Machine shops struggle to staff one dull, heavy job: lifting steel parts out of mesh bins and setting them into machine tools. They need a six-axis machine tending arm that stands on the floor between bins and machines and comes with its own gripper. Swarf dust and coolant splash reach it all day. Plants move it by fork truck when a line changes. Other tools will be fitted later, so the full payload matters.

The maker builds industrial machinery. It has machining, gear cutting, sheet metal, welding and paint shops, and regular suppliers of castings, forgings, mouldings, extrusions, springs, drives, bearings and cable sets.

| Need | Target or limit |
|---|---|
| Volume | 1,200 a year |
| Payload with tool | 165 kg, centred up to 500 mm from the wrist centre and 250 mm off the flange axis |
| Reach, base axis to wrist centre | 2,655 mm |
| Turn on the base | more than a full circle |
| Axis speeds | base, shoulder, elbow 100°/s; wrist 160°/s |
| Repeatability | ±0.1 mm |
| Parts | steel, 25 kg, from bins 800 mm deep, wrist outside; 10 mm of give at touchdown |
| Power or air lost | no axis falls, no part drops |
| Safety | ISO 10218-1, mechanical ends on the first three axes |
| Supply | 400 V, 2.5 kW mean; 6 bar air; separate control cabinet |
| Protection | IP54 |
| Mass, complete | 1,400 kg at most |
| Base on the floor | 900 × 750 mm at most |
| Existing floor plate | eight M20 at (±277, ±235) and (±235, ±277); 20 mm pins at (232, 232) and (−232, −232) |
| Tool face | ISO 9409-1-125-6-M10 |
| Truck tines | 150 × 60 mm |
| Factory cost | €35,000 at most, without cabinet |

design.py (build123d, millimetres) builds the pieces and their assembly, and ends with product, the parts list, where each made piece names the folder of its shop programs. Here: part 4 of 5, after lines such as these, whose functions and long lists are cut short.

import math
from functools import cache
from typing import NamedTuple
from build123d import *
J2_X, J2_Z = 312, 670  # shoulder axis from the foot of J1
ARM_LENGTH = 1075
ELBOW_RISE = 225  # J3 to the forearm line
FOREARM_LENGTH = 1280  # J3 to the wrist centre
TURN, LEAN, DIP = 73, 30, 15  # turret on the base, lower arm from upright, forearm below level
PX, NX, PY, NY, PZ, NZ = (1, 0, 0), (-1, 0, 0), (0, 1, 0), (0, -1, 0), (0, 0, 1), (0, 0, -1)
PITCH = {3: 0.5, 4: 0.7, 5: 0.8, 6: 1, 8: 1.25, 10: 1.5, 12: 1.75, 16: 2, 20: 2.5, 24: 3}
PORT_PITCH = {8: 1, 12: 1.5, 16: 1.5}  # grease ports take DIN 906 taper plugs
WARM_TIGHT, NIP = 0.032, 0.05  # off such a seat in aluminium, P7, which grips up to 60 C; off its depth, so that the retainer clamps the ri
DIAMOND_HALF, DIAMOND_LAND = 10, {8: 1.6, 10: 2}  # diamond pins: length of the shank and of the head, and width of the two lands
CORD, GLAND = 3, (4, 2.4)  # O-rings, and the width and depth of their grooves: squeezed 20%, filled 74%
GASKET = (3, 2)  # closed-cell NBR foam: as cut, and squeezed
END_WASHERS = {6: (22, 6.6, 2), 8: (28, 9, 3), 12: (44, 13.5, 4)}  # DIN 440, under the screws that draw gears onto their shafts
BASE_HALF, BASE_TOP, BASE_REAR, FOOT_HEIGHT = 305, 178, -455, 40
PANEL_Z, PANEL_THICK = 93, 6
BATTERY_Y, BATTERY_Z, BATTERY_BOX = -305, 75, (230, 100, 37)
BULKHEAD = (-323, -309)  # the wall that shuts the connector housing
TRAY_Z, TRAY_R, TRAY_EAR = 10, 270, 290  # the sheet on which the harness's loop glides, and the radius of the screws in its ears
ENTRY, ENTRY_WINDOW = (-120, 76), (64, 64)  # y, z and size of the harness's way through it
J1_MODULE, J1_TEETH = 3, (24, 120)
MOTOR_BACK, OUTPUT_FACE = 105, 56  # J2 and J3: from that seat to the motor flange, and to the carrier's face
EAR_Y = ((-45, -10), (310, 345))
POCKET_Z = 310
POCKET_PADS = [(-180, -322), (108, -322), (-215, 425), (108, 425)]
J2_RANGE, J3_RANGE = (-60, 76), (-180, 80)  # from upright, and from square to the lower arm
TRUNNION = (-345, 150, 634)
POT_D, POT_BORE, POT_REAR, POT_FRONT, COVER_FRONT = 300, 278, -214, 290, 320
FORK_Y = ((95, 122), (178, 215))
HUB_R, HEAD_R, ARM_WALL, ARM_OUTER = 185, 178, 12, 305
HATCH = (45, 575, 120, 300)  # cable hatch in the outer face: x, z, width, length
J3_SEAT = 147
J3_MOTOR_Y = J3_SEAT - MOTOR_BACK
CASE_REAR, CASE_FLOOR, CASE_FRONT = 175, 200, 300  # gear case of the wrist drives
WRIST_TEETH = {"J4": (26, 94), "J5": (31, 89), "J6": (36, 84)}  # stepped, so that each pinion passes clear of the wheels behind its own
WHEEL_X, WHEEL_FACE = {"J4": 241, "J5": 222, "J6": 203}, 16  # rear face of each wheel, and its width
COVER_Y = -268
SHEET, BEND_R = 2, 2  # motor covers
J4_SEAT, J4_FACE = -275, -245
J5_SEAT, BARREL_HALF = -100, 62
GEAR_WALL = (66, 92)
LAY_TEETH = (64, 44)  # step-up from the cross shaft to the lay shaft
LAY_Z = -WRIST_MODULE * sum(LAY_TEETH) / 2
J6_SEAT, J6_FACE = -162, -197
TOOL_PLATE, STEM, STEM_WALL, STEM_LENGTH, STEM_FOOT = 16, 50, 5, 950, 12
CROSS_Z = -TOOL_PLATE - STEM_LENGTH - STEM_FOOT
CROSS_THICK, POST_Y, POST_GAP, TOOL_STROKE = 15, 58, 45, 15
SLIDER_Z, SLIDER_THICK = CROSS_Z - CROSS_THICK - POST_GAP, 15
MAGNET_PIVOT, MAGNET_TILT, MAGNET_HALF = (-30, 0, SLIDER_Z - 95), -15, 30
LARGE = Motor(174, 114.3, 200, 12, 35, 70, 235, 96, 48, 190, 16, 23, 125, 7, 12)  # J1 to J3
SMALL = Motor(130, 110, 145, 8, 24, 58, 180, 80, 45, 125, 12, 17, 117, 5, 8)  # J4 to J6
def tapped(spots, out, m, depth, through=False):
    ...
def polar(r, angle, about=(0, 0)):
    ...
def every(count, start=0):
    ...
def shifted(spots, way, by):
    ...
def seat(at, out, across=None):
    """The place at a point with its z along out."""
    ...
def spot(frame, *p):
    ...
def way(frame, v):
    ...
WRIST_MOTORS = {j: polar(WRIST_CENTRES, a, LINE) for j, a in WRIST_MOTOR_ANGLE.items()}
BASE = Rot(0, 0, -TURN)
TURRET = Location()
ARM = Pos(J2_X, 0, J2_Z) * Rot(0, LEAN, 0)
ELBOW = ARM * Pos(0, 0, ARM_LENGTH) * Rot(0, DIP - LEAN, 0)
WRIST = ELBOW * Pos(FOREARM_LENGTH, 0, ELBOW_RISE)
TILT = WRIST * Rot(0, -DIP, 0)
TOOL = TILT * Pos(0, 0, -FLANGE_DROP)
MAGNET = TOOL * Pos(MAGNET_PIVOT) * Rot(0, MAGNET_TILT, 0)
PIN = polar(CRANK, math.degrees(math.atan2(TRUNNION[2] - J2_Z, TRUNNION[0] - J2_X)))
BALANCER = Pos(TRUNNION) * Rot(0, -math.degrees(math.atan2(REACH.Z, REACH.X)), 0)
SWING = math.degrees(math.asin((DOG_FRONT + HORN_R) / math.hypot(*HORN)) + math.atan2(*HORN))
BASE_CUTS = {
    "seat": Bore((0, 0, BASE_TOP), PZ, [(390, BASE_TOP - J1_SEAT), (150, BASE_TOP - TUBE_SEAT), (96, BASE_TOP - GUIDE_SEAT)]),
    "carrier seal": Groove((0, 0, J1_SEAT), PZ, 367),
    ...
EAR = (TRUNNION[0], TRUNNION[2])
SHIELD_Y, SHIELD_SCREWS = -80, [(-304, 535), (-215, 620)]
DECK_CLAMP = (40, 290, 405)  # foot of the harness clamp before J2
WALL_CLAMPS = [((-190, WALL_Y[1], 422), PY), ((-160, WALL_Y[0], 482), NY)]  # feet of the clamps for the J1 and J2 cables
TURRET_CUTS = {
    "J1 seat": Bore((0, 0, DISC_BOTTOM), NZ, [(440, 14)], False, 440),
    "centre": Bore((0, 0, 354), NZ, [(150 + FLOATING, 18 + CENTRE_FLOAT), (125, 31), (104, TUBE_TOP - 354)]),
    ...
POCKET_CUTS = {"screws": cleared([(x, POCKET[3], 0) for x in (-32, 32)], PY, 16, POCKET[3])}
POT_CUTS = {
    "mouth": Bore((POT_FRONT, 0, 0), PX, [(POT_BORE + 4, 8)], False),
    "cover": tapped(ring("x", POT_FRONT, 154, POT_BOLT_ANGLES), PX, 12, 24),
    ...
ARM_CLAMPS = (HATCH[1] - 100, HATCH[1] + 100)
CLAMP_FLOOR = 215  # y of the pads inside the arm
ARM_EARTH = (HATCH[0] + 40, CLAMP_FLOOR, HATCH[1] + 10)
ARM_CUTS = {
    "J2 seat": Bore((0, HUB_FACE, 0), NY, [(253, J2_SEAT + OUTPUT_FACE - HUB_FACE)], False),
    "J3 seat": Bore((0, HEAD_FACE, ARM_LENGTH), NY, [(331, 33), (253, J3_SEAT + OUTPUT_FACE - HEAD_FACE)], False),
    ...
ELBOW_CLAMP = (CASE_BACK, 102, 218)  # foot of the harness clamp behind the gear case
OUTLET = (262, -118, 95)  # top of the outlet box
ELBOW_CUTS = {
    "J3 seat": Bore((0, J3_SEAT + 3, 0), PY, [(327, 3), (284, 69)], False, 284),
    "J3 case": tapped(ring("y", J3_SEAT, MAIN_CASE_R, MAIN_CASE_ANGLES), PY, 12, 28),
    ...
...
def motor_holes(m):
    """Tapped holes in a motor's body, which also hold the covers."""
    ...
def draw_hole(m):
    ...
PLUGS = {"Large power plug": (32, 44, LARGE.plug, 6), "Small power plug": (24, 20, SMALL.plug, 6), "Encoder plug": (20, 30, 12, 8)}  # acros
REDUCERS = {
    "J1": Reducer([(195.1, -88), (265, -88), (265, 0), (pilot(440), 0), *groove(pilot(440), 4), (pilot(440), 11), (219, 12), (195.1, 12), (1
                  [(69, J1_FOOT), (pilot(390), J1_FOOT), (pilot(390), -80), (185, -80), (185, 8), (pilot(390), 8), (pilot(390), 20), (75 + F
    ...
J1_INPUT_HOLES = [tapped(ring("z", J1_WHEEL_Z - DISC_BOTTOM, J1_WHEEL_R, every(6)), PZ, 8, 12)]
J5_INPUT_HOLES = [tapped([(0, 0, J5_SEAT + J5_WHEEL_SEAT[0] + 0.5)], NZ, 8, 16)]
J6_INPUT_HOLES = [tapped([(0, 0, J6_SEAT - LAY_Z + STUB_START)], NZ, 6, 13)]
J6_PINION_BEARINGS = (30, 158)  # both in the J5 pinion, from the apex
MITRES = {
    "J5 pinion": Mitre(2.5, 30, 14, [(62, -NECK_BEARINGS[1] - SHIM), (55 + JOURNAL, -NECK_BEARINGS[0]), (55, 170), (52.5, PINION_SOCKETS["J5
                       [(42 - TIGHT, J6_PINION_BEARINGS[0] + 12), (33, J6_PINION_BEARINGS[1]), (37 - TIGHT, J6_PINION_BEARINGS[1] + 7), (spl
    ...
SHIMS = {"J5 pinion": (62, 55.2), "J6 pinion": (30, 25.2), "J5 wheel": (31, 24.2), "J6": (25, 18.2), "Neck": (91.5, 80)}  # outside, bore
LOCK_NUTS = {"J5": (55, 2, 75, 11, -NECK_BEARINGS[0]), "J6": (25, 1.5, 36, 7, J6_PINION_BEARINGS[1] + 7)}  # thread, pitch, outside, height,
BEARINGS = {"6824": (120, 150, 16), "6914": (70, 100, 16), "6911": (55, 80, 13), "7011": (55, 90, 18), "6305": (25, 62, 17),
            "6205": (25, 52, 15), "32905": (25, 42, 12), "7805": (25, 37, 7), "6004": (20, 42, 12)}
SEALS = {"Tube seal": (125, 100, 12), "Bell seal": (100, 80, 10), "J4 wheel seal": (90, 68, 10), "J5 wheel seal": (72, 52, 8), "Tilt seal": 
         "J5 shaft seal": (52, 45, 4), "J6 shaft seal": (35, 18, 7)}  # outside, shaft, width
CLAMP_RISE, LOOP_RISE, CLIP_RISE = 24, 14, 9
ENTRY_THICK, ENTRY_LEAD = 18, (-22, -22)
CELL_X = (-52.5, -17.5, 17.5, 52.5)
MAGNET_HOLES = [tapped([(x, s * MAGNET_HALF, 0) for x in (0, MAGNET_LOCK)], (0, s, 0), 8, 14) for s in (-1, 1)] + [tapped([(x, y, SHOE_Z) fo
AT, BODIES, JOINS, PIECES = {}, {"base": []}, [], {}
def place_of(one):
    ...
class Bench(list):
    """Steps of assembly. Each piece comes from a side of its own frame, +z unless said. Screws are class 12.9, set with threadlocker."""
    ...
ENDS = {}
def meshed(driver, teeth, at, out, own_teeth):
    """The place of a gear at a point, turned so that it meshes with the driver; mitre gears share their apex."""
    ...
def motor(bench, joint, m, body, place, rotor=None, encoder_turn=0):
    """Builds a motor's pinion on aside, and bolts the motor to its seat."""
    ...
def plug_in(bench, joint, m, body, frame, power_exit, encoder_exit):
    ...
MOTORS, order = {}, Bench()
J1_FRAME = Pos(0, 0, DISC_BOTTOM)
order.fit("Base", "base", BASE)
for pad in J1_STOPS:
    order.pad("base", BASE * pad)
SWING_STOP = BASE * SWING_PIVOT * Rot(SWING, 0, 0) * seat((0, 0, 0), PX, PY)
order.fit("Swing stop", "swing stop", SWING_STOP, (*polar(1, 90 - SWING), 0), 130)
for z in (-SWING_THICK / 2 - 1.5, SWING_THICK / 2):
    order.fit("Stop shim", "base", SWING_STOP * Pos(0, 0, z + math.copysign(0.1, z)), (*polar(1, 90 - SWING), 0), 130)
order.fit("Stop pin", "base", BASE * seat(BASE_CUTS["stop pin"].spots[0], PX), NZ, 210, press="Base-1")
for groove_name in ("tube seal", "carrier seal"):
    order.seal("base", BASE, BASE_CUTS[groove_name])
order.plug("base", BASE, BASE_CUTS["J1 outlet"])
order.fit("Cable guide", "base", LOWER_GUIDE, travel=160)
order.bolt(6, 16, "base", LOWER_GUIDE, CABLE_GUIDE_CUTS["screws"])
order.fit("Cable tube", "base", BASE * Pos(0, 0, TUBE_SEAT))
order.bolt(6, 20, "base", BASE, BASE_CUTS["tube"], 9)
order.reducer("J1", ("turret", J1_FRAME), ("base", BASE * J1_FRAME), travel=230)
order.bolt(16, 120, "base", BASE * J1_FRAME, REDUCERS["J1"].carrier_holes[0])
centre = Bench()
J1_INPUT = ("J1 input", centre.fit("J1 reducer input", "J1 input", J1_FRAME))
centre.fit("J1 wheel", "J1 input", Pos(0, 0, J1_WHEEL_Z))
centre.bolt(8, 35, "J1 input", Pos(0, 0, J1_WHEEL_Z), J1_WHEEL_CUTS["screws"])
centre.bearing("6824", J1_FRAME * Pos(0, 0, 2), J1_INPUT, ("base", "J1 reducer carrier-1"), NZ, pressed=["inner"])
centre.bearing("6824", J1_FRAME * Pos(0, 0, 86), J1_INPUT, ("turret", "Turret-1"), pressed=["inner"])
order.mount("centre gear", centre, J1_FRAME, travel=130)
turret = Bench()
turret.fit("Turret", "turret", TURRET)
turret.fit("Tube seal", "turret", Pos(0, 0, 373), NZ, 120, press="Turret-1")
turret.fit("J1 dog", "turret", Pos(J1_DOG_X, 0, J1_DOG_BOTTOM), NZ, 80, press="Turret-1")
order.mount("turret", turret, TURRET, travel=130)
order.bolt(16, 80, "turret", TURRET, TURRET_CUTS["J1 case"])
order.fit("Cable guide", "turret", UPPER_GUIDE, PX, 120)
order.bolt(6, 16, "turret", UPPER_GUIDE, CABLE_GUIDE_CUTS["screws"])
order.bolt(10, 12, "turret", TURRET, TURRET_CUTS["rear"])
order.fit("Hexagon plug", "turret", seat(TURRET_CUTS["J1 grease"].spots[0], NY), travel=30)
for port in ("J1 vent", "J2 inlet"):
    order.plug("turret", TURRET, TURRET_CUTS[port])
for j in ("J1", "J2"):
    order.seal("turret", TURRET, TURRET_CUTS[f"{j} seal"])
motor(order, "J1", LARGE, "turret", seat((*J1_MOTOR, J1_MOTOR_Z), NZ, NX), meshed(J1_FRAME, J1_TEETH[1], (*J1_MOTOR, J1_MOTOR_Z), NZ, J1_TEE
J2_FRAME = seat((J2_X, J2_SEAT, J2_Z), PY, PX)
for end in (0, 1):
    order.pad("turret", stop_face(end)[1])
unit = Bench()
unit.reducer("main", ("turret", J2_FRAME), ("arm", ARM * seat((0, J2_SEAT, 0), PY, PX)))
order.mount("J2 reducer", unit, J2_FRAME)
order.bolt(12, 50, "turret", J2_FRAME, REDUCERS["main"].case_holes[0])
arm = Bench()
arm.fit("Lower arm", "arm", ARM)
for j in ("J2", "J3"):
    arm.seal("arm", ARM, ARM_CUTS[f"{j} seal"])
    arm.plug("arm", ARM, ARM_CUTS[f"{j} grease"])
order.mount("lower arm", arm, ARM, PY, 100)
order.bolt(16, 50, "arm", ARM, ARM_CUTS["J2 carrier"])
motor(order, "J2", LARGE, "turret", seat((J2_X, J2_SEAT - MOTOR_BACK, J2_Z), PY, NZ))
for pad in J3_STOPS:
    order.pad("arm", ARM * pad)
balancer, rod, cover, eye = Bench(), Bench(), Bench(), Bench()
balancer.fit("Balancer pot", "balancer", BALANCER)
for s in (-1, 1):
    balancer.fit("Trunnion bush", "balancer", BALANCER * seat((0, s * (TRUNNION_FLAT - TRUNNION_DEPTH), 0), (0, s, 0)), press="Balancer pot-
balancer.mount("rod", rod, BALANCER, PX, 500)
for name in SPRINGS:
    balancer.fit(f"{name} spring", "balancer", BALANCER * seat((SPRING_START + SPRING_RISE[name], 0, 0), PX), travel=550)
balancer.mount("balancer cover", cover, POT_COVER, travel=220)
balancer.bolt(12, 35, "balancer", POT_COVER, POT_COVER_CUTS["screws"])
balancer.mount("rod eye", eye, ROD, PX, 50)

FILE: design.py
balancer.fit("Lock screw", "rod", place_of("Rod eye-1") * seat(EYE_CUTS["lock"].spots[0], NZ) * Pos(0, 0, -1))
balancer.fit("Balancer lid", "balancer", BALANCER * seat((POT_REAR, 0, 0), NX))
balancer.bolt(6, 12, "balancer", BALANCER, POT_CUTS["lid"], 3)
order.mount("balancer", balancer, BALANCER, travel=260)
for y, out in ((EAR_Y[0][0], NY), (EAR_Y[1][1], PY)):
    pin = seat((EAR[0], y, EAR[1]), out, PX) * Pos(0, 0, -55)
    order.fit("Trunnion pin", "turret", pin)
    order.bolt(8, 16, "turret", pin, TRUNNION_PIN_CUTS["screws"])
    order.fit("Grease nipple", "turret", pin * Pos(0, 0, 65))
pin = ARM * seat((PIN[0], FORK_Y[1][1] - EYE_PIN_LENGTH, PIN[1]), PY, PZ)
order.fit("Eye pin", "arm", pin, travel=120)
order.bolt(6, 16, "arm", pin, EYE_PIN_CUTS["screws"])
order.fit("Grease nipple", "arm", pin * Pos(EYE_PIN_CUTS["grease"].spots[0]))

# ---- J3 and the elbow
J3_FRAME = ELBOW * seat((0, J3_SEAT, 0), PY, PX)
elbow, unit = Bench(), Bench()
elbow.fit("Elbow housing", "elbow", ELBOW)
for j in ("J3", "forearm", *WRIST_MOTORS):
    elbow.seal("elbow", ELBOW, ELBOW_CUTS[f"{j} seal"])
for port in ("J3 inlet", "case inlet", "case outlet"):
    elbow.plug("elbow", ELBOW, ELBOW_CUTS[port])
elbow.dowel("elbow", ELBOW, ELBOW_CUTS["forearm dowels"], "Elbow housing-1")
elbow.diamond_pin("elbow", ELBOW, ELBOW_CUTS["forearm dowels"], "Elbow housing-1", ELBOW_CUTS["forearm dowels"].spots[0])
unit.reducer("main", ("elbow", J3_FRAME), ("arm", ARM * seat((0, J3_SEAT, ARM_LENGTH), PY, PX)))
elbow.mount("J3 reducer", unit, J3_FRAME)
elbow.bolt(12, 55, "elbow", J3_FRAME, REDUCERS["main"].case_holes[0])

elbow.fit("Outlet box", "elbow", ELBOW * Pos(OUTLET), NZ)
elbow.bolt(6, 45, "elbow", ELBOW, ELBOW_CUTS["outlet"], 33)
order.mount("elbow", elbow, ELBOW, NY, 130)
order.bolt(16, 45, "arm", ARM, ARM_CUTS["J3 carrier"])
motor(order, "J3", LARGE, "elbow", J3_FRAME * Pos(0, 0, -MOTOR_BACK))

# ---- forearm with its three shafts
FOREARM = ELBOW * Pos(0, 0, ELBOW_RISE)
J4_FRAME = FOREARM * seat((BELL, 0, 0), PX)
SPIN = FOREARM * seat((0, 0, 0), PX, PY)
APEX = SPIN * Pos(0, 0, FOREARM_LENGTH) * Rot(180, 0, 0)
WHEEL = {j: (f"{j} shaft", f"{j} wheel-1") for j in QUILLS}
WHEEL_BEARINGS = {"J4": ("6914", CASE_FRONT - 6, ("elbow", "Forearm-1")), "J5": ("6911", WHEEL_X["J4"], WHEEL["J4"]), "J6": ("6205", WHEEL_X["J5"], WHEEL["J5"])}
forearm, unit = Bench(), Bench()
forearm.fit("Forearm", "elbow", FOREARM)
forearm.fit("J4 wheel seal", "elbow", SPIN * Pos(0, 0, CASE_FRONT + 11), NZ, press="Forearm-1")
forearm.fit("Bell seal", "elbow", SPIN * Pos(0, 0, BELL_WALL[1] - 10), travel=120, press="Forearm-1")
for port in BELL_PORTS:
    forearm.plug("elbow", FOREARM, FOREARM_CUTS[port])
unit.reducer("J4", ("elbow", J4_FRAME), ("wrist", J4_FRAME), shaft=("J4 shaft", J4_FRAME))
unit.fit("J5 shaft seal", "J4 shaft", J4_FRAME * Pos(0, 0, J4_SOCKET[1] + 1), NZ, press="J4 reducer input-1")
unit.diamond_pin("wrist", J4_FRAME, REDUCERS["J4"].carrier_holes[1], "J4 reducer carrier-1")
forearm.mount("J4 reducer", unit, J4_FRAME, travel=140)
forearm.bolt(8, 35, "elbow", J4_FRAME, REDUCERS["J4"].case_holes[0])
for j, quill in QUILLS.items():  # a thin sleeve over the splines guards the lips of the seals
    line, body, (number, x, housing) = Bench(), f"{j} shaft", WHEEL_BEARINGS[j]
    wheel = line.fit(f"{j} wheel", body, SPIN * Pos(0, 0, WHEEL_X[j] - GEARS[f"{j} wheel"].span[0]))
    line.bearing(number, SPIN * Pos(0, 0, x), WHEEL[j], housing, pressed=["inner"])
    shaft = line.fit(f"{j} shaft", body, SPIN * Pos(0, 0, quill.start), press=wheel)
    if j == "J4":
        line.fit("J5 wheel seal", body, SPIN * Pos(0, 0, WHEEL_X[j] + 14), NZ, press=wheel)
    elif j == "J5":
        line.fit("J6 shaft seal", body, SPIN * Pos(0, 0, quill.start + QUILL_SEALS), NZ, press=shaft)
        line.fit("J6 shaft seal", body, SPIN * seat((0, 0, quill.end - QUILL_SEALS), NZ), NZ, press=shaft)
    else:
        line.bearing("6205", SPIN * Pos(0, 0, CASE_FLOOR - 15), WHEEL[j], ("elbow", "Elbow housing-1"), NZ, pressed=["inner"])
    forearm.mount(body, line, FOREARM, NX, 950)
order.mount("forearm", forearm, FOREARM, PX, 130)
order.washed(45, "elbow", FOREARM, FOREARM_CUTS["flange"], 2)

# ---- wrist: it is built, and its meshes are set, on the bench
J5_FRAME, J6_FRAME = seat((0, J5_SEAT, 0), NY, PX), TILT * seat((0, 0, J6_SEAT), NZ, PX)
J5_WHEEL = meshed(APEX, 30, WRIST.position, NY, 30)
CROSS = meshed(APEX, 24, WRIST.position, PY, 24)
LAY = meshed(CROSS, LAY_TEETH[0], spot(TILT, 0, 0, LAY_Z), PY, LAY_TEETH[1])
J6_WHEEL = meshed(LAY, 24, LAY.position, NZ, 24)
wrist, neck, inner, cross, lay, j5, j6 = (Bench() for _ in range(7))
J5_PINION = ("J5 shaft", neck.fit("J5 pinion mitre gear", "J5 shaft", APEX))
J6_PINION = ("J6 shaft", inner.fit("J6 pinion mitre gear", "J6 shaft", APEX))
for bench, name, (body, _) in ((neck, "J5 pinion", J5_PINION), (inner, "J6 pinion", J6_PINION)):
    bench.fit(f"{name} shim", body, APEX * Pos(0, 0, MITRES[name].hub[0][1]), travel=160)
for k in range(2):  # back to back
    neck.bearing("7011", APEX * Pos(0, 0, k * BEARINGS["7011"][2] - NECK_BEARINGS[1]), J5_PINION, ("wrist", "Wrist body-1"), travel=90, pressed=["inner"])
neck.fit("J5 lock nut", "J5 shaft", APEX * Pos(0, 0, LOCK_NUTS["J5"][4]))
inner.bearing("32905", APEX * Pos(0, 0, J6_PINION_BEARINGS[0]), J6_PINION, J5_PINION, travel=160)
neck.mount("J6 pinion", inner, APEX, NZ, 170)
neck.bearing("7805", APEX * Pos(0, 0, J6_PINION_BEARINGS[1]), J6_PINION, J5_PINION, travel=50, pressed=["outer"])
neck.fit("J6 lock nut", "J6 shaft", APEX * Pos(0, 0, LOCK_NUTS["J6"][4]))
ON_CROSS = ("cross shaft", cross.fit("Cross shaft", "cross shaft", CROSS * Pos(0, 0, STUB_START)))
cross.bearing("6004", CROSS * Pos(0, 0, SLEEVE_Y), ON_CROSS, ("wrist", "Cross sleeve-1"), NZ, pressed=["inner"])
cross.fit("Cross sleeve", "wrist", CROSS * Pos(0, 0, SLEEVE_Y), travel=70, press="Wrist body-1")
cross.bearing("6004", CROSS * Pos(0, 0, LAY_FACE - 12), ON_CROSS, ("wrist", "Cross sleeve-1"), pressed=["inner"])
ON_LAY = ("lay shaft", lay.fit("Lay shaft", "lay shaft", LAY * Pos(0, 0, STUB_START)))
for y in (LAY_FACE - 34, LAY_FACE - 17):
    lay.bearing("6305", LAY * Pos(0, 0, y), ON_LAY, ("tilt", "Tilt housing-1"), travel=80)
for bench, shaft, at in ((cross, ON_CROSS, CROSS), (lay, ON_LAY, LAY)):
    bench.mitre("J6", shaft, at, STUB_KEYS[0])
wrist.fit("Wrist body", "wrist", WRIST)
for j in ("J4", "J5"):
    wrist.seal("wrist", WRIST, WRIST_CUTS[f"{j} seal"])
wrist.plug("wrist", WRIST, WRIST_CUTS["outlet"])
wrist.fit("Tilt housing", "tilt", TILT, NZ, 200)
wrist.mount("cross shaft", cross, CROSS, NZ, 220)
wrist.fit("Tilt seal", "tilt", CROSS * Pos(0, 0, GEAR_WALL[0]), press="Tilt housing-1")
wrist.bearing("6911", CROSS * Pos(0, 0, LAY_FACE - 13), ("wrist", "Cross sleeve-1"), ("tilt", "Tilt housing-1"), travel=50, pressed=["outer"])
wrist.fit("Cross retainer", "tilt", TILT * seat((0, LAY_FACE, 0), PY))
wrist.bolt(4, 10, "tilt", TILT, TILT_CUTS["cross retainer"], SHEET + NIP)
wrist.mount("mitre pinions", neck, APEX, travel=240)
wrist.fit("Neck shim", "wrist", APEX * Pos(0, 0, -NECK_BEARINGS[0]), travel=100)
wrist.fit("Neck spacer", "wrist", WRIST * seat((J4_FACE, 0, 0), PX), NZ, 100)
wrist.mount("lay shaft", lay, LAY)
wrist.fit("Lay retainer", "tilt", TILT * seat((0, LAY_FACE, LAY_Z), PY))
wrist.bolt(4, 10, "tilt", TILT, TILT_CUTS["lay retainer"], SHEET)
for name, shaft, at in (("Cross gear", ON_CROSS, CROSS * Pos(0, 0, LAY_FACE)), ("Lay gear", ON_LAY, LAY * Pos(0, 0, LAY_FACE))):
    wrist.key(shaft, STUB_KEYS[1])
    wrist.fit(name, shaft[0], at, travel=40, press=shaft[1])
    wrist.draw(6, 12, shaft[0], at * Pos(0, 0, GEARS[name].blank.outer[-1][1]))
GEAR_COVER = TILT * seat((0, GEAR_WALL[1], 0), PY, NX)
wrist.fit("Gear cover", "tilt", GEAR_COVER)  # on a film of flange sealant
wrist.plug("tilt", GEAR_COVER, GEAR_COVER_CUTS["inlet"])
wrist.plug("tilt", TILT, TILT_CUTS["outlet"])
wrist.bolt(6, 25, "tilt", GEAR_COVER, GEAR_COVER_CUTS["screws"])
j5.reducer("J5", ("tilt", TILT * J5_FRAME), ("wrist", WRIST * J5_FRAME), shaft=("J5 input", J5_WHEEL * Pos(0, 0, -J5_SEAT)))
j5.mitre("J5 wheel", ("J5 input", "J5 reducer input-1"), J5_WHEEL, J5_INPUT_HOLES[0].spots[0][2] + KEY_START + LONG_KEY / 2, "Long key", 8, 16)
wrist.diamond_pin("wrist", WRIST, WRIST_CUTS["J5 pin"], "Wrist body-1")
wrist.mount("J5 reducer", j5, TILT * J5_FRAME)
wrist.bolt(10, 80, "wrist", WRIST * J5_FRAME, REDUCERS["J5"].carrier_holes[0])
wrist.bolt(8, 30, "tilt", TILT * J5_FRAME, REDUCERS["J5"].case_holes[0])
CAP = TILT * J5_FRAME * Pos(0, 0, 20)
cap = Bench()
cap.fit("J5 cap", "tilt", CAP)
cap.seal("tilt", CAP, J5_CAP_CUTS["seal"])
wrist.mount("J5 cap", cap, CAP)
wrist.bolt(6, 20, "tilt", CAP, J5_CAP_CUTS["screws"])
wrist.plug("tilt", CAP, J5_CAP_CUTS["grease"])
j6.reducer("J6", ("tilt", J6_FRAME), ("flange", J6_FRAME), shaft=("J6 input", J6_WHEEL * Pos(0, 0, LAY_Z - J6_SEAT)))
j6.mitre("J6", ("J6 input", "J6 reducer input-1"), J6_WHEEL, J6_INPUT_HOLES[0].spots[0][2] + STUB_KEYS[0])
j6.diamond_pin("flange", J6_FRAME, REDUCERS["J6"].carrier_holes[1], "J6 reducer carrier-1")
wrist.mount("J6 reducer", j6, J6_FRAME)
wrist.bolt(8, 30, "tilt", J6_FRAME, REDUCERS["J6"].case_holes[0])
FLANGE = J6_FRAME * Pos(0, 0, J6_SEAT - J6_FACE)
flange = Bench()
flange.fit("Tool flange", "flange", FLANGE)
flange.dowel("flange", FLANGE, TOOL_FLANGE_CUTS["dowel"], "Tool flange-1")
wrist.mount("tool flange", flange, FLANGE, travel=60)
wrist.bolt(8, 20, "flange", FLANGE, TOOL_FLANGE_CUTS["carrier"])
order.mount("wrist", wrist, WRIST, PX, 250)
order.washed(35, "wrist", WRIST, WRIST_CUTS["J4 carrier"], 3)
for j, (y, z) in WRIST_MOTORS.items():
    sockets, encoder_turn = {"J4": (NZ, -30), "J5": (NY, 120), "J6": (PY, -45)}[j]
    at = ELBOW * seat((CASE_REAR, y, z), PX, sockets)
    motor(order, j, SMALL, "elbow", at, meshed(SPIN, WRIST_TEETH[j][1], at.position, way(at, PZ), WRIST_TEETH[j][0]), encoder_turn)

# ---- the harness comes ready-made, and is laid while every clamp, lid and panel is still off
PANEL = BASE * seat((BASE_REAR - GASKET[1], 0, PANEL_Z), NX, PY)
BOARD = PANEL * seat((*BOARD_AT, PANEL_THICK - 12), NZ, PX)
HOLDER = BASE * seat((0, BATTERY_Y + 18, BATTERY_Z), NY, PX)
panel = Bench()
panel.fit("Connector panel", "base", PANEL)
for p in PANEL_CUTS["standoffs"].spots:
    panel.fit("Standoff", "base", PANEL * seat(p, NZ), NZ, 20, press="Connector panel-1")
panel.fit("Encoder board", "base", BOARD)
panel.screws(3, 8, "base", BOARD, [(x, y, 1.6) for x, y in BOARD_HOLES], PZ)
for name, at in SOCKETS.items():
    panel.fit(f"{name.title()} socket", "base", PANEL * Pos(*at, PANEL_THICK))
panel.bolt(4, 10, "base", PANEL, PANEL_CUTS["sockets"], 4)
panel.fit("Air inlet", "base", PANEL * Pos(*PANEL_AIR, PANEL_THICK))
panel.fit("Air inlet nut", "base", PANEL * seat((*PANEL_AIR, 0), NZ))
panel.screws(6, 8, "base", PANEL, [(*PANEL_EARTH, 0)], NZ)
order.fit("Lead sleeve", "base", BASE * seat(BASE_CUTS["battery lead"].spots[0], PY), NZ, press="Base-1")
order.fit("Battery holder", "base", HOLDER)
order.bolt(4, 10, "base", BASE, BASE_CUTS["battery holder"], 3)
plug_in(order, "J1", LARGE, "turret", TURRET, PY, PY)
plug_in(order, "J2", LARGE, "turret", TURRET, NX, PX)
plug_in(order, "J3", LARGE, "elbow", ELBOW, PZ, PZ)
plug_in(order, "J4", SMALL, "elbow", ELBOW, (1, -2, 0), PX)
plug_in(order, "J5", SMALL, "elbow", ELBOW, PX, PX)
plug_in(order, "J6", SMALL, "elbow", ELBOW, PX, PX)
order.fit("Cable entry", "base", BASE * seat((BULKHEAD[0], *ENTRY), NX, PY), travel=140)
order.bolt(5, 16, "base", BASE, BASE_CUTS["entry"], 9.5)
order.by_way_of(way(BASE, (-130, 0, 0)))
order.fit("Cable tray", "base", BASE * Pos(0, 0, TRAY_Z - SHEET), NZ, 20)  # the robot stands on an open trestle
order.bolt(6, 12, "base", BASE, BASE_CUTS["tray"], SHEET)
for k, (at, out) in enumerate(WALL_CLAMPS):
    order.fit("Wall clamp", "turret", seat(at, out, PZ), travel=10)
    order.by_way_of((-250, 0, 0))
    order.bolt(6, 50, "turret", TURRET, TURRET_CUTS[f"wall clamp {k}"], 40)
    order.by_way_of(tuple(Vector(out) * 5), (-220, 0, -10), (0, -200, 0))
order.fit("Arm clamp", "turret", Pos(DECK_CLAMP))
order.bolt(6, 50, "turret", TURRET, TURRET_CUTS["deck clamp"], 40)
for z in ARM_CLAMPS:
    order.fit("Arm clamp", "arm", ARM * seat((HATCH[0], CLAMP_FLOOR, z), PY, PX), travel=100)
order.bolt(6, 50, "arm", ARM, ARM_CUTS["clamps"], 40)
order.bolt(6, 8, "arm", ARM, ARM_CUTS["earth"])
order.fit("Arm clamp", "elbow", ELBOW * seat(ELBOW_CLAMP, NX, PZ), PY, 60)
order.bolt(6, 50, "elbow", ELBOW, ELBOW_CUTS["clamp"], 40)
for z in (0, ARM_LENGTH):  # the plugs have passed through these lids, which hang on the harness
    lid = ARM * seat((0, ARM_OUTER + 3, z), PY, PX)
    order.fit("Grommet", "arm", lid, snap=order.fit("Hub lid", "arm", lid))
order.bolt(6, 12, "arm", ARM, ARM_CUTS["lids"], 3)
order.fit("Panel gasket", "base", PANEL * Pos(0, 0, -GASKET[1]))
order.mount("panel", panel, PANEL)
order.bolt(6, 16, "base", BASE, BASE_CUTS["panel"], PANEL_THICK + GASKET[1])  # their heads bear on bare spots, and so earth the base
order.bolt(6, 8, "base", BASE, BASE_CUTS["earth"])  # for the earth wire from the cabinet
for x in CELL_X:
    order.fit("Cell", "base", HOLDER * seat((x, -30.75, 21), PY, PZ), PX, snap="Battery holder-1")

# ---- covers and fork pockets
lid = BASE * seat((0, BATTERY_Y, BATTERY_Z), NY, PX)
order.fit("Battery gasket", "base", lid)
order.fit("Battery lid", "base", lid * Pos(0, 0, GASKET[1]))
order.bolt(6, 45, "base", BASE, BASE_CUTS["battery lid"], BATTERY_BOX[2] - 3 + GASKET[1])
order.fit("Hatch lid", "arm", ARM * seat((HATCH[0], ARM_OUTER + 3, HATCH[1]), PY, PX))
order.bolt(6, 12, "arm", ARM, ARM_CUTS["hatch"], 3)
order.fit("Cable shield", "turret", seat((0, SHIELD_Y, 0), NY, PX), travel=30)
order.bolt(8, 12, "turret", TURRET, TURRET_CUTS["shield"], SHEET)
hood = Bench()  # TIG corner welds, ground flush
hood.fit("J1 cover top", "turret", Pos(0, 0, J1_COVER_Z[1]), weld=hood.fit("J1 cover", "turret", TURRET))
order.mount("J1 cover", hood, TURRET, NY, 200)
order.bolt(8, 12, "turret", TURRET, TURRET_CUTS["cover"], SHEET)
order.screws(8, 12, "turret", TURRET, J1_COVER_SCREWS, PX)
hood = Bench()
hood.fit("J2 cover end", "turret", seat((J2_X, J2_COVER_Y[0], J2_Z), NY, PX), weld=hood.fit("J2 cover", "turret", Pos(J2_X, 0, J2_Z)))
order.mount("J2 cover", hood, TURRET, NY, 290)
order.screws(8, 12, "turret", Pos(J2_X, 0, J2_Z), J2_COVER_SCREWS, PZ)
SIDE_SPACER, BACK_SPACER = J3_MOTOR_Y - LARGE.length - COVER_Y - SHEET, CASE_REAR - SMALL.length - ELBOW_BACK_SCREWS[-1][0] - SHEET
for p in shifted(ELBOW_SIDE_SCREWS, PY, SHEET + SIDE_SPACER):
    order.fit("Long spacer", "elbow", ELBOW * seat(p, NY))
order.fit("Short spacer", "elbow", ELBOW * seat(shifted(ELBOW_BACK_SCREWS, PX, SHEET + BACK_SPACER)[-1], NX))
hood = Bench()
hood.fit("Elbow cover side", "elbow", ELBOW)
hood.fit("Elbow cover back", "elbow", ELBOW, NX, weld="Elbow cover side-1")
hood.fit("Elbow cover tray", "elbow", ELBOW, PY, weld="Elbow cover side-1")
order.mount("elbow cover", hood, ELBOW, NX, 260)
order.screws(8, 12, "elbow", ELBOW, ELBOW_BACK_SCREWS, NX)
order.screws(8, 12, "elbow", ELBOW, ELBOW_SIDE_SCREWS, NY)
for x, y in POCKET_PADS:
    pocket = Pos(x, y, POCKET_Z) * Rot(0, 0, 0 if y > 0 else 180)
    order.fit("Fork pocket", "turret", pocket, PY)
    order.bolt(16, 35, "turret", pocket, POCKET_CUTS["screws"])
for x in CLIP_X:
    order.fit("Hose clip", "elbow", FOREARM * seat((x, 0, RIB_TOP), PZ, PY))
order.bolt(5, 20, "elbow", FOREARM, FOREARM_CUTS["clips"], 11)
order.fit("Loop clamp", "elbow", FOREARM * seat((LOOP_X, 0, RIB_TOP), PZ, PX))
order.bolt(5, 30, "elbow", FOREARM, FOREARM_CUTS["loop clamp"], 20)

# ---- tool
stem, hand, magnet = Bench(), Bench(), Bench()  # the stem is TIG welded
ADAPTER_AT = TOOL * seat((0, 0, 5), NZ, PX)
stem.fit("Tool adapter", "flange", ADAPTER_AT)
stem.fit("Stem", "flange", TOOL, NZ, weld="Tool adapter-1")
for angle in every(4):
    stem.fit("Gusset", "flange", TOOL * Rot(0, 0, angle) * seat((STEM / 2, 3, -TOOL_PLATE), NY, PX), PX, weld=["Stem-1", "Tool adapter-1"])
stem.fit("Stem foot", "flange", TOOL * Pos(0, 0, CROSS_Z), NZ, weld="Stem-1")
order.mount("stem", stem, ADAPTER_AT, travel=20)
order.bolt(10, 30, "flange", ADAPTER_AT, ADAPTER_CUTS["screws"])
order.fit("Junction box", "flange", TOOL * seat((0, STEM / 2, JUNCTION_Z), PY, PZ))
order.bolt(5, 12, "flange", TOOL, STEM_CUTS["junction box"], 7)
order.fit("Valve", "flange", TOOL * seat((0, -STEM / 2, VALVE_Z), NY, PZ))
order.bolt(5, 12, "flange", TOOL, STEM_CUTS["valve"], 7)
order.fit("Loop clamp", "flange", TOOL * seat((0, STEM / 2, LOOP_Z), PY, PX))
order.bolt(5, 25, "flange", TOOL, STEM_CUTS["loop clamp"], 20)
for z in STEM_CLIP_Z:
    order.fit("Hose clip", "flange", TOOL * seat((0, STEM / 2, z), PY, PX))
order.bolt(5, 16, "flange", TOOL, STEM_CUTS["clips"], 11)
order.fit("Cross plate", "flange", TOOL * Pos(0, 0, CROSS_Z - CROSS_THICK), NZ)
order.screws(6, 25, "flange", TOOL, [(x, y, CROSS_Z - CROSS_THICK) for x, y in FOOT_SCREWS], NZ)
for y in (-POST_Y, POST_Y):
    order.fit("Guide bush", "flange", TOOL * seat((0, y, CROSS_Z), NZ), NZ, press="Cross plate-1")
    order.fit("Tool spring", "flange", TOOL * Pos(0, y, SLIDER_Z), NZ)
hand.fit("Slider plate", "hand", TOOL * Pos(0, 0, SLIDER_Z - SLIDER_THICK))
for y in (-MAGNET_HALF, MAGNET_HALF + 10):
    hand.fit("Cheek", "hand", TOOL * seat((0, y, SLIDER_Z - SLIDER_THICK), NY, PX), NY)
hand.screws(5, 25, "hand", TOOL, [(x, y, SLIDER_Z) for x, y in CHEEK_SCREWS], PZ)
magnet.fit("Magnet", "hand", MAGNET)
for y in (-SHOE_Y, SHOE_Y):
    magnet.fit("Pole shoe", "hand", MAGNET * seat((0, y + 10, SHOE_Z), NY, PX), NY)
magnet.bolt(6, 30, "hand", MAGNET, MAGNET_HOLES[2], 20)
hand.mount("magnet", magnet, MAGNET, NZ)
for holes in MAGNET_HOLES[:2]:
    hand.bolt(8, 20, "hand", MAGNET, holes, 10)
order.mount("hand", hand, TOOL, NZ)
for y in (-POST_Y, POST_Y):
    order.fit("Guide post", "hand", TOOL * Pos(0, y, CROSS_Z), travel=80)


# ================================================================ pieces
YELLOW, GREY, BLACK = "#f2c81e paint", "#474c54 paint", "#22252a paint"
# The foundry delivers the A356 castings heat-treated to T6, with a yield of 165 MPa or more. M10 screws in them are tightened to 38 kN.
IRON, ALLOY, SHEET_STEEL, BRONZE = "ductile iron", "aluminium A356", "steel DC01", "phosphor bronze"
for names, material, finish in [
    ("Base", "cast iron", GREY), ("Battery lid", ALLOY, GREY), ("Connector panel", "mild steel S235", GREY), ("Cable tray", SHEET_STEEL, "zinc steel"), ("Encoder board", "FR4", "green plastic"),
    ("Turret, Lower arm, Balancer pot, Balancer cover", IRON, YELLOW),
    ("Elbow housing, Forearm, Wrist body, Tilt housing, Gear cover, J5 cap", ALLOY, YELLOW),
    ("J1 cover, J1 cover top, Cable shield, J2 cover, J2 cover end, Elbow cover back, Elbow cover tray, Elbow cover side, Balancer lid, Hub lid, Hatch lid", SHEET_STEEL, YELLOW),
    (", ".join(GEARS), "alloy steel 42CrMo4", "steel"), ("J4 shaft, J5 shaft, J6 shaft", "hardened shaft steel", "steel"),
    ("Cross shaft, Lay shaft, Eye pin, Stop pin", "alloy steel 42CrMo4", "steel"), ("Balancer rod", "alloy steel 42CrMo4", "chrome"),
    ("Trunnion pin, Tool flange, J1 dog", "alloy steel 42CrMo4", "blackened steel"), ("Rod eye, Piston, Cable tube", "steel C45", "blackened steel"),
    ("Trunnion bush, Rod bush, Eye bush, Guide bush", BRONZE, "bronze"), ("Outer spring, Middle spring, Inner spring, Tool spring", "spring steel", "blackened steel"),
    ("Fork pocket", "structural steel S355", BLACK), ("Swing stop, Slider plate", "structural steel S355", "blackened steel"),
    ("Tool adapter, Stem, Gusset, Stem foot, Cheek", "aluminium 6061-T6", "aluminium"),
    ("Cross plate", "mild steel S235", "blackened steel"), ("Pole shoe", "mild steel S235", "zinc steel"),
    ("Cross sleeve, Neck spacer", "steel C45", "steel"), ("Lay retainer, Cross retainer", SHEET_STEEL, "steel"),
    ("Cable guide", "acetal (POM)", "black plastic"), ("Panel gasket, Battery gasket", "foam", "black rubber"),
]:
    for name in names.split(", "):
        PIECES[name] = {"folder": name.lower().replace(" ", "_"), "material": material, "finish": finish}


def male(d, z0, z1, pitch=None):
    return [{"male": True, "d": d, "pitch": pitch or PITCH[d], "from": [0, 0, z0], "to": [0, 0, z1]}]


def socket_thread(d, x, z):
    return [{"male": True, "d": d, "pitch": 1, "from": [x + 8, 0, z], "to": [x + 16, 0, z]}]


def female(features):
    return [{"male": False, "d": h.d, "pitch": PITCH[h.d], "from": p, "to": q} for h in features if h.kind.startswith("tapped") for p, q in zip(h.spots, shifted(h.spots, h.out, -h.depth))]


def buy(name, bought, grams=None, finish=None, threads=None, material=None):
    PIECES[name] = {k: v for k, v in dict(bought=bought, grams=grams, finish=finish, threads=threads, material=material).items() if v}


PIECES["Balancer rod"]["threads"] = [t for z0, z1 in ROD_THREADS for t in male(24, z0, z1)]
PIECES["Rod eye"]["threads"] = female([EYE_CUTS["rod"]])
for size, m, rating, brake, grams in (("Large", LARGE, "5.5 kW 30 N m 10 A", 72, (16000, 6500, 3000, 500)), ("Small", SMALL, "2.5 kW 12 N m 5 A", 24, (6300, 2400, 1200, 350))):
    sold_as = f"AC servo motor 400 V {rating} 4000 rpm, flange {m.square}, with 90 V spring brake of {brake} N m and absolute encoder"
    buy(f"{size} motor stator", sold_as, grams[0], BLACK, female(motor_holes(m)) + socket_thread(m.plug, m.square / 2, -m.socket))
    buy(f"{size} motor rotor", sold_as, grams[1], "steel", female(draw_hole(m)))
    buy(f"{size} motor ball cage", sold_as, 90, "steel")
    buy(f"{size} motor brake", sold_as, grams[2], "zinc steel")
    buy(f"{size} motor encoder", sold_as, grams[3], "#c0281e plastic", socket_thread(12, m.cap / 2, -m.length - 22))

for size, sold_as, grams, input_holes in (
    ("J1", "hollow cycloidal reducer 4900 N m, ratio 36", (56000, 48000, 22000, 4600, 4600, 4400), J1_INPUT_HOLES),
    ("main", "cycloidal reducer 4900 N m, ratio 192", (15000, 23000, 13000, 1900, 1900, 1400), []),
    ("J4", "hollow cycloidal reducer 980 N m, ratio 31", (4800, 6000, 3900, 450, 500, 2100, 130), []),
    ("J5", "cycloidal reducer 1000 N m, ratio 43", (3800, 4700, 3300, 450, 450, 400, 80), J5_INPUT_HOLES),
    ("J6", "cycloidal reducer 600 N m, ratio 53", (3400, 2900, 1700, 300, 500, 170, 40), J6_INPUT_HOLES),
):
    title, r = "Main" if size == "main" else size, REDUCERS[size]
    parts = (("case", r.case_holes), ("carrier", r.carrier_holes), ("discs and cranks", []), ("rear bearing", []), ("front bearing", []), ("input", input_holes), ("input bearing", []))
    for (part, holes), mass in zip(parts, grams):
        buy(f"{title} reducer {part}", sold_as + ", with main bearings and lip seal", mass, BLACK if part == "case" else "steel", female(holes), "steel")
for name in AT:
    if name.startswith("O-ring"):
        buy(name, f"ORING {name.split()[1]}x{CORD}", material="rubber NBR")
for name, g in MITRES.items():
    hub = f"its shank ground and splined {g.shaft} to order" if g.socket else f"bored {g.shaft} to order, with keyway"
    buy(f"{name} mitre gear", f"hardened mitre gear, module {g.module}, {g.teeth} teeth, {hub}", None, "steel", material="steel")
for j, (thread, pitch, outside, height, z) in LOCK_NUTS.items():
    PIECES[f"{j} pinion mitre gear"]["threads"] = male(thread, z + height + 1, z, pitch)
    buy(f"{j} lock nut", f"self-locking slotted bearing nut M{thread} x {pitch}, {outside} across", None, "steel", [{**male(thread, 0, height, pitch)[0], "male": False}], "steel")
for number, (bore, outside, width) in BEARINGS.items():
    kind = {"3": "tapered roller", "6": "deep groove ball", "7": "angular contact ball"}[number[0]]
    for which in ("inner", "outer"):
        buy(f"Bearing {number} {which} ring", f"BEARING {number}" if number in ("6004", "6205") else f"{kind} bearing {number}, {bore} x {outside} x {width}" + ", clearance C3" * (number == "6911"), None, "steel", material="steel")
for name, (outside, d, width) in SEALS.items():
    buy(name, f"radial shaft seal {d} x {outside} x {width} NBR", None, "black rubber", material="rubber NBR")
for m, (outside, _, thick) in END_WASHERS.items():
    buy(f"End washer M{m}", f"washer DIN 440 M{m}, {outside} x {thick}, hardened", None, "steel", material="steel")
for name, (d, _, thread, pins) in PLUGS.items():
    buy(name, f"angled plug M{thread}, {pins} pins, with coupling ring", 4 * d, "black plastic", [{**male(thread, 0, 9, 1)[0], "male": False}], "zinc")
for name, length in (("Long spacer", SIDE_SPACER), ("Short spacer", BACK_SPACER)):
    buy(name, f"hexagon spacer M8 x {length}", None, "zinc steel", male(8, 0, -10) + female([tapped([(0, 0, length)], PZ, 8, 14)]), "steel")
PLUG_LENGTH = {8: 8, 12: 10, 16: 10}
for m, length in PLUG_LENGTH.items():
    buy(f"Plug M{m}", f"taper screw plug DIN 906 M{m} x {PORT_PITCH[m]}", None, "blackened steel", male(m, 0, -length, PORT_PITCH[m]), "steel")
buy("Dowel 10", "ISO2338 10x20")
for d in DIAMOND_LAND:
    buy(f"Diamond pin {d}", f"hardened locating pin with diamond head, {d} x {2 * DIAMOND_HALF}, shank n6, head e8", None, "steel", material="steel")
buy("Hexagon plug", "taper screw plug DIN 909 M12 x 1.5", None, "blackened steel", male(12, 0, -10, PORT_PITCH[12]), "steel")
buy("Lock screw", "ISO4026 M8x12", finish="blackened steel")
buy("Countersunk screw", "ISO10642 M6x12", finish="blackened steel")
buy("Washer", "washer ISO 7092 M10, 300 HV", None, "blackened steel", material="steel")
buy("Stop shim", "shim ring DIN 988 25 x 35 x 1.5", None, "steel", material="steel")
buy("Key", f"parallel key DIN 6885 A 6 x 6 x {KEY_LENGTH}", None, "steel", material="steel")
buy("Long key", f"parallel key DIN 6885 A 8 x 7 x {LONG_KEY}", None, "steel", material="steel")
for name, (outside, bore) in SHIMS.items():
    buy(f"{name} shim", f"precision shim ring {bore:.0f} x {outside:g}, graded 0.2 to 0.8", None, "steel", material="steel")
buy("Standoff", "STANDOFF M3x12")
buy("Air inlet nut", "ISO4035 M12x1")
buy("Rod nut", "all-metal locking nut M24, 24 high, class 10", 120, "blackened steel", female([tapped([(0, 0, 24)], PZ, 24, 24)]), "steel")
buy("Grease nipple", "grease nipple DIN 71412 M6", 4, "zinc steel", male(6, 0, -5), "steel")
buy("Wiper", "rod wiper 50 x 60 x 5 NBR", 8, "black rubber", material="rubber NBR")
buy("Stop pad", "buffer pad 48 x 36 x 18, polyurethane on a steel back", 75, "black plastic")
buy("Cable entry", "split cable entry frame IP65 with strain relief", 140, "black plastic")
buy("Arm clamp", "two-piece block clamp for the arm harness", 70, "black plastic")
buy("Wall clamp", "two-piece block clamp for the J1 and J2 cables", 70, "black plastic")
buy("Hose clip", "two-piece clip for cable and hose", 10, "zinc steel")
buy("Loop clamp", "two-piece clamp for the wrapped tool line", 22, "black plastic")
buy("Grommet", "slit rubber grommet for a 76 hole", 30, "black rubber", material="rubber EPDM")
buy("Lead sleeve", "slit rubber cable seal 12 x 3 x 45", 5, "black rubber", material="rubber EPDM")
buy("Power socket", "heavy-duty bulkhead socket 24 B, 46 contacts 16 A 500 V", 320, "#8d9196 paint")
buy("Signal socket", "heavy-duty bulkhead socket 24 B, 24 contacts, screened", 300, "#8d9196 paint")
buy("Air inlet", "push-in bulkhead fitting for 6 mm hose", 25, "brass", male(12, 0, -22, 1), "brass")
buy("Battery holder", "holder for four D cells in series, with 0.5 A resettable fuse and leads", 60, "black plastic", material="PP")
buy("Cell", "alkaline D cell 1.5 V", 140, "#b8742c paint")
buy("Outlet box", "outlet box with an M12 socket for tool signals and an air outlet", 450, "black plastic")
buy("Junction box", "sensor and actuator junction box 24 V", 480, "#c9ccd2 paint")
buy("Valve", "3/2 solenoid valve 24 V 2 W with push-in fittings", 160, "aluminium")
buy("Guide post", "shoulder screw ISO 7379 16 x 60 M12", 140, "blackened steel", male(12, -60, -78), "steel")
buy("Magnet", "air-switched magnet gripper 1400 N, spring return, with 24 V state sensor", 1700, "#9a9478 paint", female(MAGNET_HOLES))
# The spring switches the magnet on and air switches it off, so a lost supply drops nothing. Through its shoes it pulls 1180 N:
# it carries 30 kg with the soles within 5 degrees of level, and 6 kg, by friction, in any attitude.


# ================================================================ joints
HINGES = [
    ("J1", "base", "turret", J1_FRAME, (-185 - TURN, 185 - TURN)),
    ("J2", "turret", "arm", J2_FRAME, (J2_RANGE[0] - LEAN, J2_RANGE[1] - LEAN)),
    ("J3", "arm", "elbow", J3_FRAME, (J3_RANGE[0] + LEAN - DIP, J3_RANGE[1] + LEAN - DIP)),
    # These are the bare wrist's ranges: the tool's hanging line follows only part of them
    ("J4", "elbow", "wrist", J4_FRAME, (-360, 360)),
    ("J5", "wrist", "tilt", WRIST * J5_FRAME, (-125 + 90 - DIP, 125 + 90 - DIP)),
    ("J6", "tilt", "flange", J6_FRAME, (-360, 360)),
    ("J1 input", "turret", "J1 input", J1_FRAME, None),
    *[(f"{j} rotor", "turret" if j < "J3" else "elbow", f"{j} rotor", place_of(parts[1]), None) for j, parts in MOTORS.items()],
    ("J4 shaft", "elbow", "J4 shaft", SPIN * Pos(0, 0, CASE_FRONT), None), ("J5 shaft", "wrist", "J5 shaft", SPIN * Pos(0, 0, FOREARM_LENGTH + NECK_BEARINGS[1]), None),
    ("J6 shaft", "elbow", "J6 shaft", SPIN * Pos(0, 0, CASE_FLOOR), None),
    ("J5 input", "tilt", "J5 input", J5_WHEEL, None), ("cross shaft", "tilt", "cross shaft", CROSS, None),
    ("lay shaft", "tilt", "lay shaft", LAY, None), ("J6 input", "tilt", "J6 input", J6_WHEEL, None),
    ("trunnions", "turret", "balancer", seat(TRUNNION, PY), None),
    ("J1 stop", "base", "swing stop", SWING_STOP, (-2 * SWING, 0)),
]
COUPLES = [  # follows, drive, ratio, the follower's copy, the driver's, in one bought reducer
    ("J1 input", "J1", -36, "J1 reducer input-1", "J1 reducer discs and cranks-1", True),
    ("J1 rotor", "J1 input", J1_TEETH[1] / J1_TEETH[0], "J1 pinion-1", "J1 wheel-1", False),
    ("J2 rotor", "J2", 192, "Main reducer input-1", "Main reducer discs and cranks-1", True),
    ("J3 rotor", "J3", -192, "Main reducer input-2", "Main reducer discs and cranks-2", True),
    ("J4 shaft", "J4", 31, "J4 reducer input-1", "J4 reducer discs and cranks-1", True),
    ("J5 input", "J5", -43, "J5 reducer input-1", "J5 reducer discs and cranks-1", True),
    ("J5 shaft", "J5 input", 42 / 43, "J5 pinion mitre gear-1", "J5 wheel mitre gear-1", False),  # 43 turns in the tilting case are 42 in the wrist body
    ("J6 input", "J6", 53, "J6 reducer input-1", "J6 reducer discs and cranks-1", True),
    ("lay shaft", "J6 input", -1, "J6 mitre gear-2", "J6 mitre gear-3", False),
    ("cross shaft", "lay shaft", -LAY_TEETH[1] / LAY_TEETH[0], "Cross gear-1", "Lay gear-1", False),
    ("J6 shaft", "cross shaft", 1, "J6 pinion mitre gear-1", "J6 mitre gear-1", False),
    *[(f"{j} rotor", f"{j} shaft", -wheel / pinion, f"{j} pinion-1", f"{j} wheel-1", False) for j, (pinion, wheel) in WRIST_TEETH.items()],
]
# The shafts of J5 and J6 pass through the wrist axes before them, so the controller turns each once more for every turn of those axes.
# Rated: motor torque x ratio x 0.85, or the reducer's rating if that is less. Ratios 180, 192, 192, 112.1, 120.6, 85.0.
# The speeds are the highest that each axis reaches; the motors give their rated torque up to half of them.
# Weight and 165 kg at 570 mm from the wrist centre ask 4620 N m of J2 after the balancer's share, 4150 of J3 and 985 of J4 or J5.
DRIVES = {"J1": (4590, 11000, 130), "J2": (4890, 12200, 115), "J3": (4890, 12200, 125), "J4": (980, 2450, 180), "J5": (1000, 2500, 180), "J6": (600, 1500, 260)}

# ================================================================ wiring
# The controller, with the six servo amplifiers, the brake outputs and the stop circuit that cuts them, stands in its own cabinet.
# Power socket: 400 V three-phase from each amplifier (J1 to J3 10 A, J4 to J6 5 A; 2.5 times that for a second) and 90 V 0.4 A for each brake,
# in one sheathed cable a motor, with its earth; the screen is clamped in the shells at both ends. The panel and the lower arm have earth wires of their own.
# Signal socket: 5 V 0.6 A and a serial pair for each encoder, by way of the fused encoder board, where four D cells add 6 V to keep the counts;
# 24 V 1 A, the valve's output and the magnet sensor's input, by way of the outlet box and the junction box. Air inlet: 6 bar to the valve.
def end(on, by, frame, at, out, **more):
    return {"on": on, "by": by, "at": spot(frame, *at), "out": way(frame, out), **more}


def gripped(clamp, rise=CLAMP_RISE, along=PY):
    return {"by": clamp, "at": spot(place_of(clamp), 0, 0, rise), "along": way(place_of(clamp), along)}


def breakout(frame, at, along):
    return {"at": spot(frame, *at), "along": way(frame, along)}


def led(frame, *points):
    return [spot(frame, *p) for p in points]


def sleeved(*via):
    return {"via": list(via), "cover": "braid"}


def motor_cable(k, j):
    size, amps = ("4x2.5+2x0.5", 10) if k < 3 else ("6x0.75", 5)
    cores = [("U", "brown", amps), ("V", "black", amps), ("PE", "green-yellow", 0), ("BK+", "red", 0.4), ("BK-", "white", 0.4), ("W", "grey", amps)]
    return {"kind": f"{size} screened torsion robot cable 600 V", "from": "power", "to": f"{j} power",
            "cores": [[f"{j}_{net}", str(6 * k + pin), str(pin), colour + " 0.5 mm2" * (k < 3 and "BK" in net), a] for pin, (net, colour, a) in enumerate(cores, 1)]}


def encoder_nets(j):
    """The last is the drain wire of the screen, which the board earths to the panel."""
    return ["+5V", "GND", f"{j}_A", f"{j}_B", "VBAT", "SHIELD"]


def encoder_cable(k, j):
    cores = zip(encoder_nets(j), ("red", "black", "green", "yellow", "pink", "grey"), (0.1, 0.1, 0.02, 0.02, 0.001, 0))
    return {"kind": "6x0.25 screened torsion robot cable", "from": f"board J{k + 3}", "to": f"{j} encoder", "cores": [[net, str(pin), str(pin), colour, a] for pin, (net, colour, a) in enumerate(cores, 1)]}


def tool_cable(start, to, nets=("+24V", "VALVE", "0V", "GRIPPED"), first=0):
    """M8 and M12 pin order: 1 brown 24 V, 2 white, 3 blue 0 V, 4 black."""
    cores = [("+24V", "brown", 0.2), ("VALVE", "white", 0.1), ("0V", "blue", 0.3), ("GRIPPED", "black", 0.01)]
    return {"kind": "4x0.25 robot cable", "from": start, "to": to, "cores": [[net, str(first + pin), str(pin), colour, a] for pin, (net, colour, a) in enumerate(cores, 1) if net in nets]}


def hose(start, to):
    return {"kind": "PU hose 6x4 black", "d": 6, "from": start, "to": to}


SIGNAL_NETS = ["+5V_IN", "GND"] + [net for j in DRIVES for net in encoder_nets(j)[2:4]]
OUTLET_AT, JUNCTION, VALVE = (place_of(f"{name}-1") for name in ("Outlet box", "Junction box", "Valve"))
# The cables lie loose side by side in one turn round J1 on the tray, and rise from it into the tube. Loop and tube share the twist:
# 170 degrees each way on 1.5 m, or 115 a metre, where the thickest cable is rated for 199.
J1_LOOP = [(215, 228, 42), (198, 270, 30), (192, 315, 30), (188, 0, 30), (184, 45, 30), (176, 90, 30), (150, 130, 34), (100, 165, 52), (45, 195, 88), (10, 210, 140)]  # radius, angle, z
UP_J1 = led(BASE, (-235, -126, 68), *[(*polar(r, a), z) for r, a, z in J1_LOOP], (0, 0, 220), (0, 0, 300))
HARNESSES = [{
    "name": "Mechanical unit", "after": "Encoder plug-6",
    "ends": {**{name: end("Connector panel-1", "heavy-duty", PANEL, (*at, PANEL_THICK - 20), NZ, drawn=f"{name.title()} socket-1", amps=16, mm2=2.5, keyed="coding pins")
                for name, at in SOCKETS.items()},
             **{f"board {ref}": {"board": "Encoder board-1", "ref": ref, "keyed": "housing marked with the axis"} for ref in BOARD_PLUGS if ref != "J2"},
             "earth": end("Screw M6x8-1", "ring M6", PANEL, (*PANEL_EARTH, 0), NY, row=way(PANEL, NZ)),
             "arm earth": end("Screw M6x8-2", "ring M6", ARM, ARM_EARTH, NZ, row=way(ARM, PY)),
             "air in": end("Air inlet-1", "fitting", PANEL, (*PANEL_AIR, PANEL_THICK - 22), NZ),
             "tool signals": end("Outlet box-1", "M12 4", OUTLET_AT, (-32, -26, -24), NX), "tool air": end("Outlet box-1", "fitting", OUTLET_AT, (-32, 0, -24), NX), **ENDS},
    "holds": {"base": gripped("Cable entry-1", ENTRY_THICK / 2, PZ), "inner wall": gripped("Wall clamp-1"), "outer wall": gripped("Wall clamp-2"), "deck": gripped("Arm clamp-1"),
              "arm low": gripped("Arm clamp-2"), "arm high": gripped("Arm clamp-3"), "elbow": gripped("Arm clamp-4"),
              "J2 branch": breakout(TURRET, (160, -268, 527), PX), "motors": breakout(ELBOW, (118, -66, 106), NY)},
    "runs": [{"via": ["power", 290, "base"], "cover": "ties"}, ["signal", 300, "base"], ["air in", 180, "base"],
             *[[f"board J{k}", length, "base"] for k, length in enumerate((170, 185, 200, 170, 185, 200), 3)],
             ["power", 125, "earth"], {"via": ["signal", 210, *led(PANEL, (75, -40, -70), (0, -30, -70)), "board J1"], "cover": "twisted"},
             ["base", 1900, *UP_J1, (-5, -5, 400), (-45, -5, 470), (-115, 0, 450), "inner wall"],
             sleeved("inner wall", 540, (-255, 25, 430), (-310, 62, 412), (-350, 50, 368), (-355, -5, 355), (-325, -55, 378), (-265, -64, 430), "outer wall"),
             ["outer wall", 640, (-60, -80, 500), (-60, -92, 600), (-150, -70, 640), "J1 power"],
             ["outer wall", 380, (-70, -75, 500), (-50, -80, 580), (-110, -95, 660), "J1 encoder"],
             sleeved("outer wall", 450, (0, -82, 475), (76, -140, 480), (105, -225, 508), "J2 branch"),
             ["J2 branch", 112, "J2 power"], ["J2 branch", 355, (250, -300, 492), (340, -325, 490), (392, -336, 535), "J2 encoder"],
             ["base", 1950, *UP_J1, (3, 5, 400), (8, 40, 475), (20, 120, 485), (32, 200, 445), "deck"],
             sleeved("deck", 1125, (65, 400, 450), (176, 470, 550), (290, 410, 650), *led(ARM, (0, 310, 0), (5, 235, 45), (25, 215, 200)), "arm low"),
             sleeved("arm low", 205, "arm high"), ["arm low", 115, "arm earth"],
             sleeved("arm high", 1070, *led(ARM, (28, 243, 860), (10, 250, 1000), (0, 311, ARM_LENGTH - 5)), *led(ELBOW, (22, 400, 27), (76, 435, 104), (135, 390, 192), (151, 280, 218)), "elbow"),
             ["elbow", 195, *led(ELBOW, (140, 10, 220), (105, -5, 228)), "J4 power"], ["elbow", 225, *led(ELBOW, (148, 30, 230), (100, 24, 256)), "J4 encoder"],
             ["elbow", 260, *led(ELBOW, (150, 10, 230), (100, -26, 254)), "J5 encoder"], ["elbow", 170, *led(ELBOW, (142, 5, 205)), "J6 power"],
             ["elbow", 275, *led(ELBOW, (130, 0, 185), (75, -48, 138)), "J6 encoder"], sleeved("elbow", 230, *led(ELBOW, (135, 25, 190), (112, -15, 130)), "motors"),
             ["motors", 135, *led(ELBOW, (133, -130, 92)), "J3 power"], ["motors", 200, *led(ELBOW, (98, -170, 98)), "J3 encoder"],
             ["motors", 390, *led(ELBOW, (125, -160, 112), (135, -205, 170), (142, -195, 265), (128, -168, 315)), "J5 power"],
             ["motors", 145, *led(ELBOW, (130, -125, 85)), "tool signals"], ["motors", 155, *led(ELBOW, (150, -108, 80)), "tool air"]],
    "wires": [["PE", "power.46", "earth.1", "2.5 mm2 green-yellow"], ["ARM_PE", "power.45", "arm earth.1", "2.5 mm2 green-yellow flex 600 V"],
              *[[net, f"signal.{pin}", f"board J1.{pin}", "AWG24 " + colour, 0.6 if pin < 3 else 0.02] for pin, (net, colour) in enumerate(zip(SIGNAL_NETS, ["red", "black"] + ["green", "yellow"] * 6), 1)]],
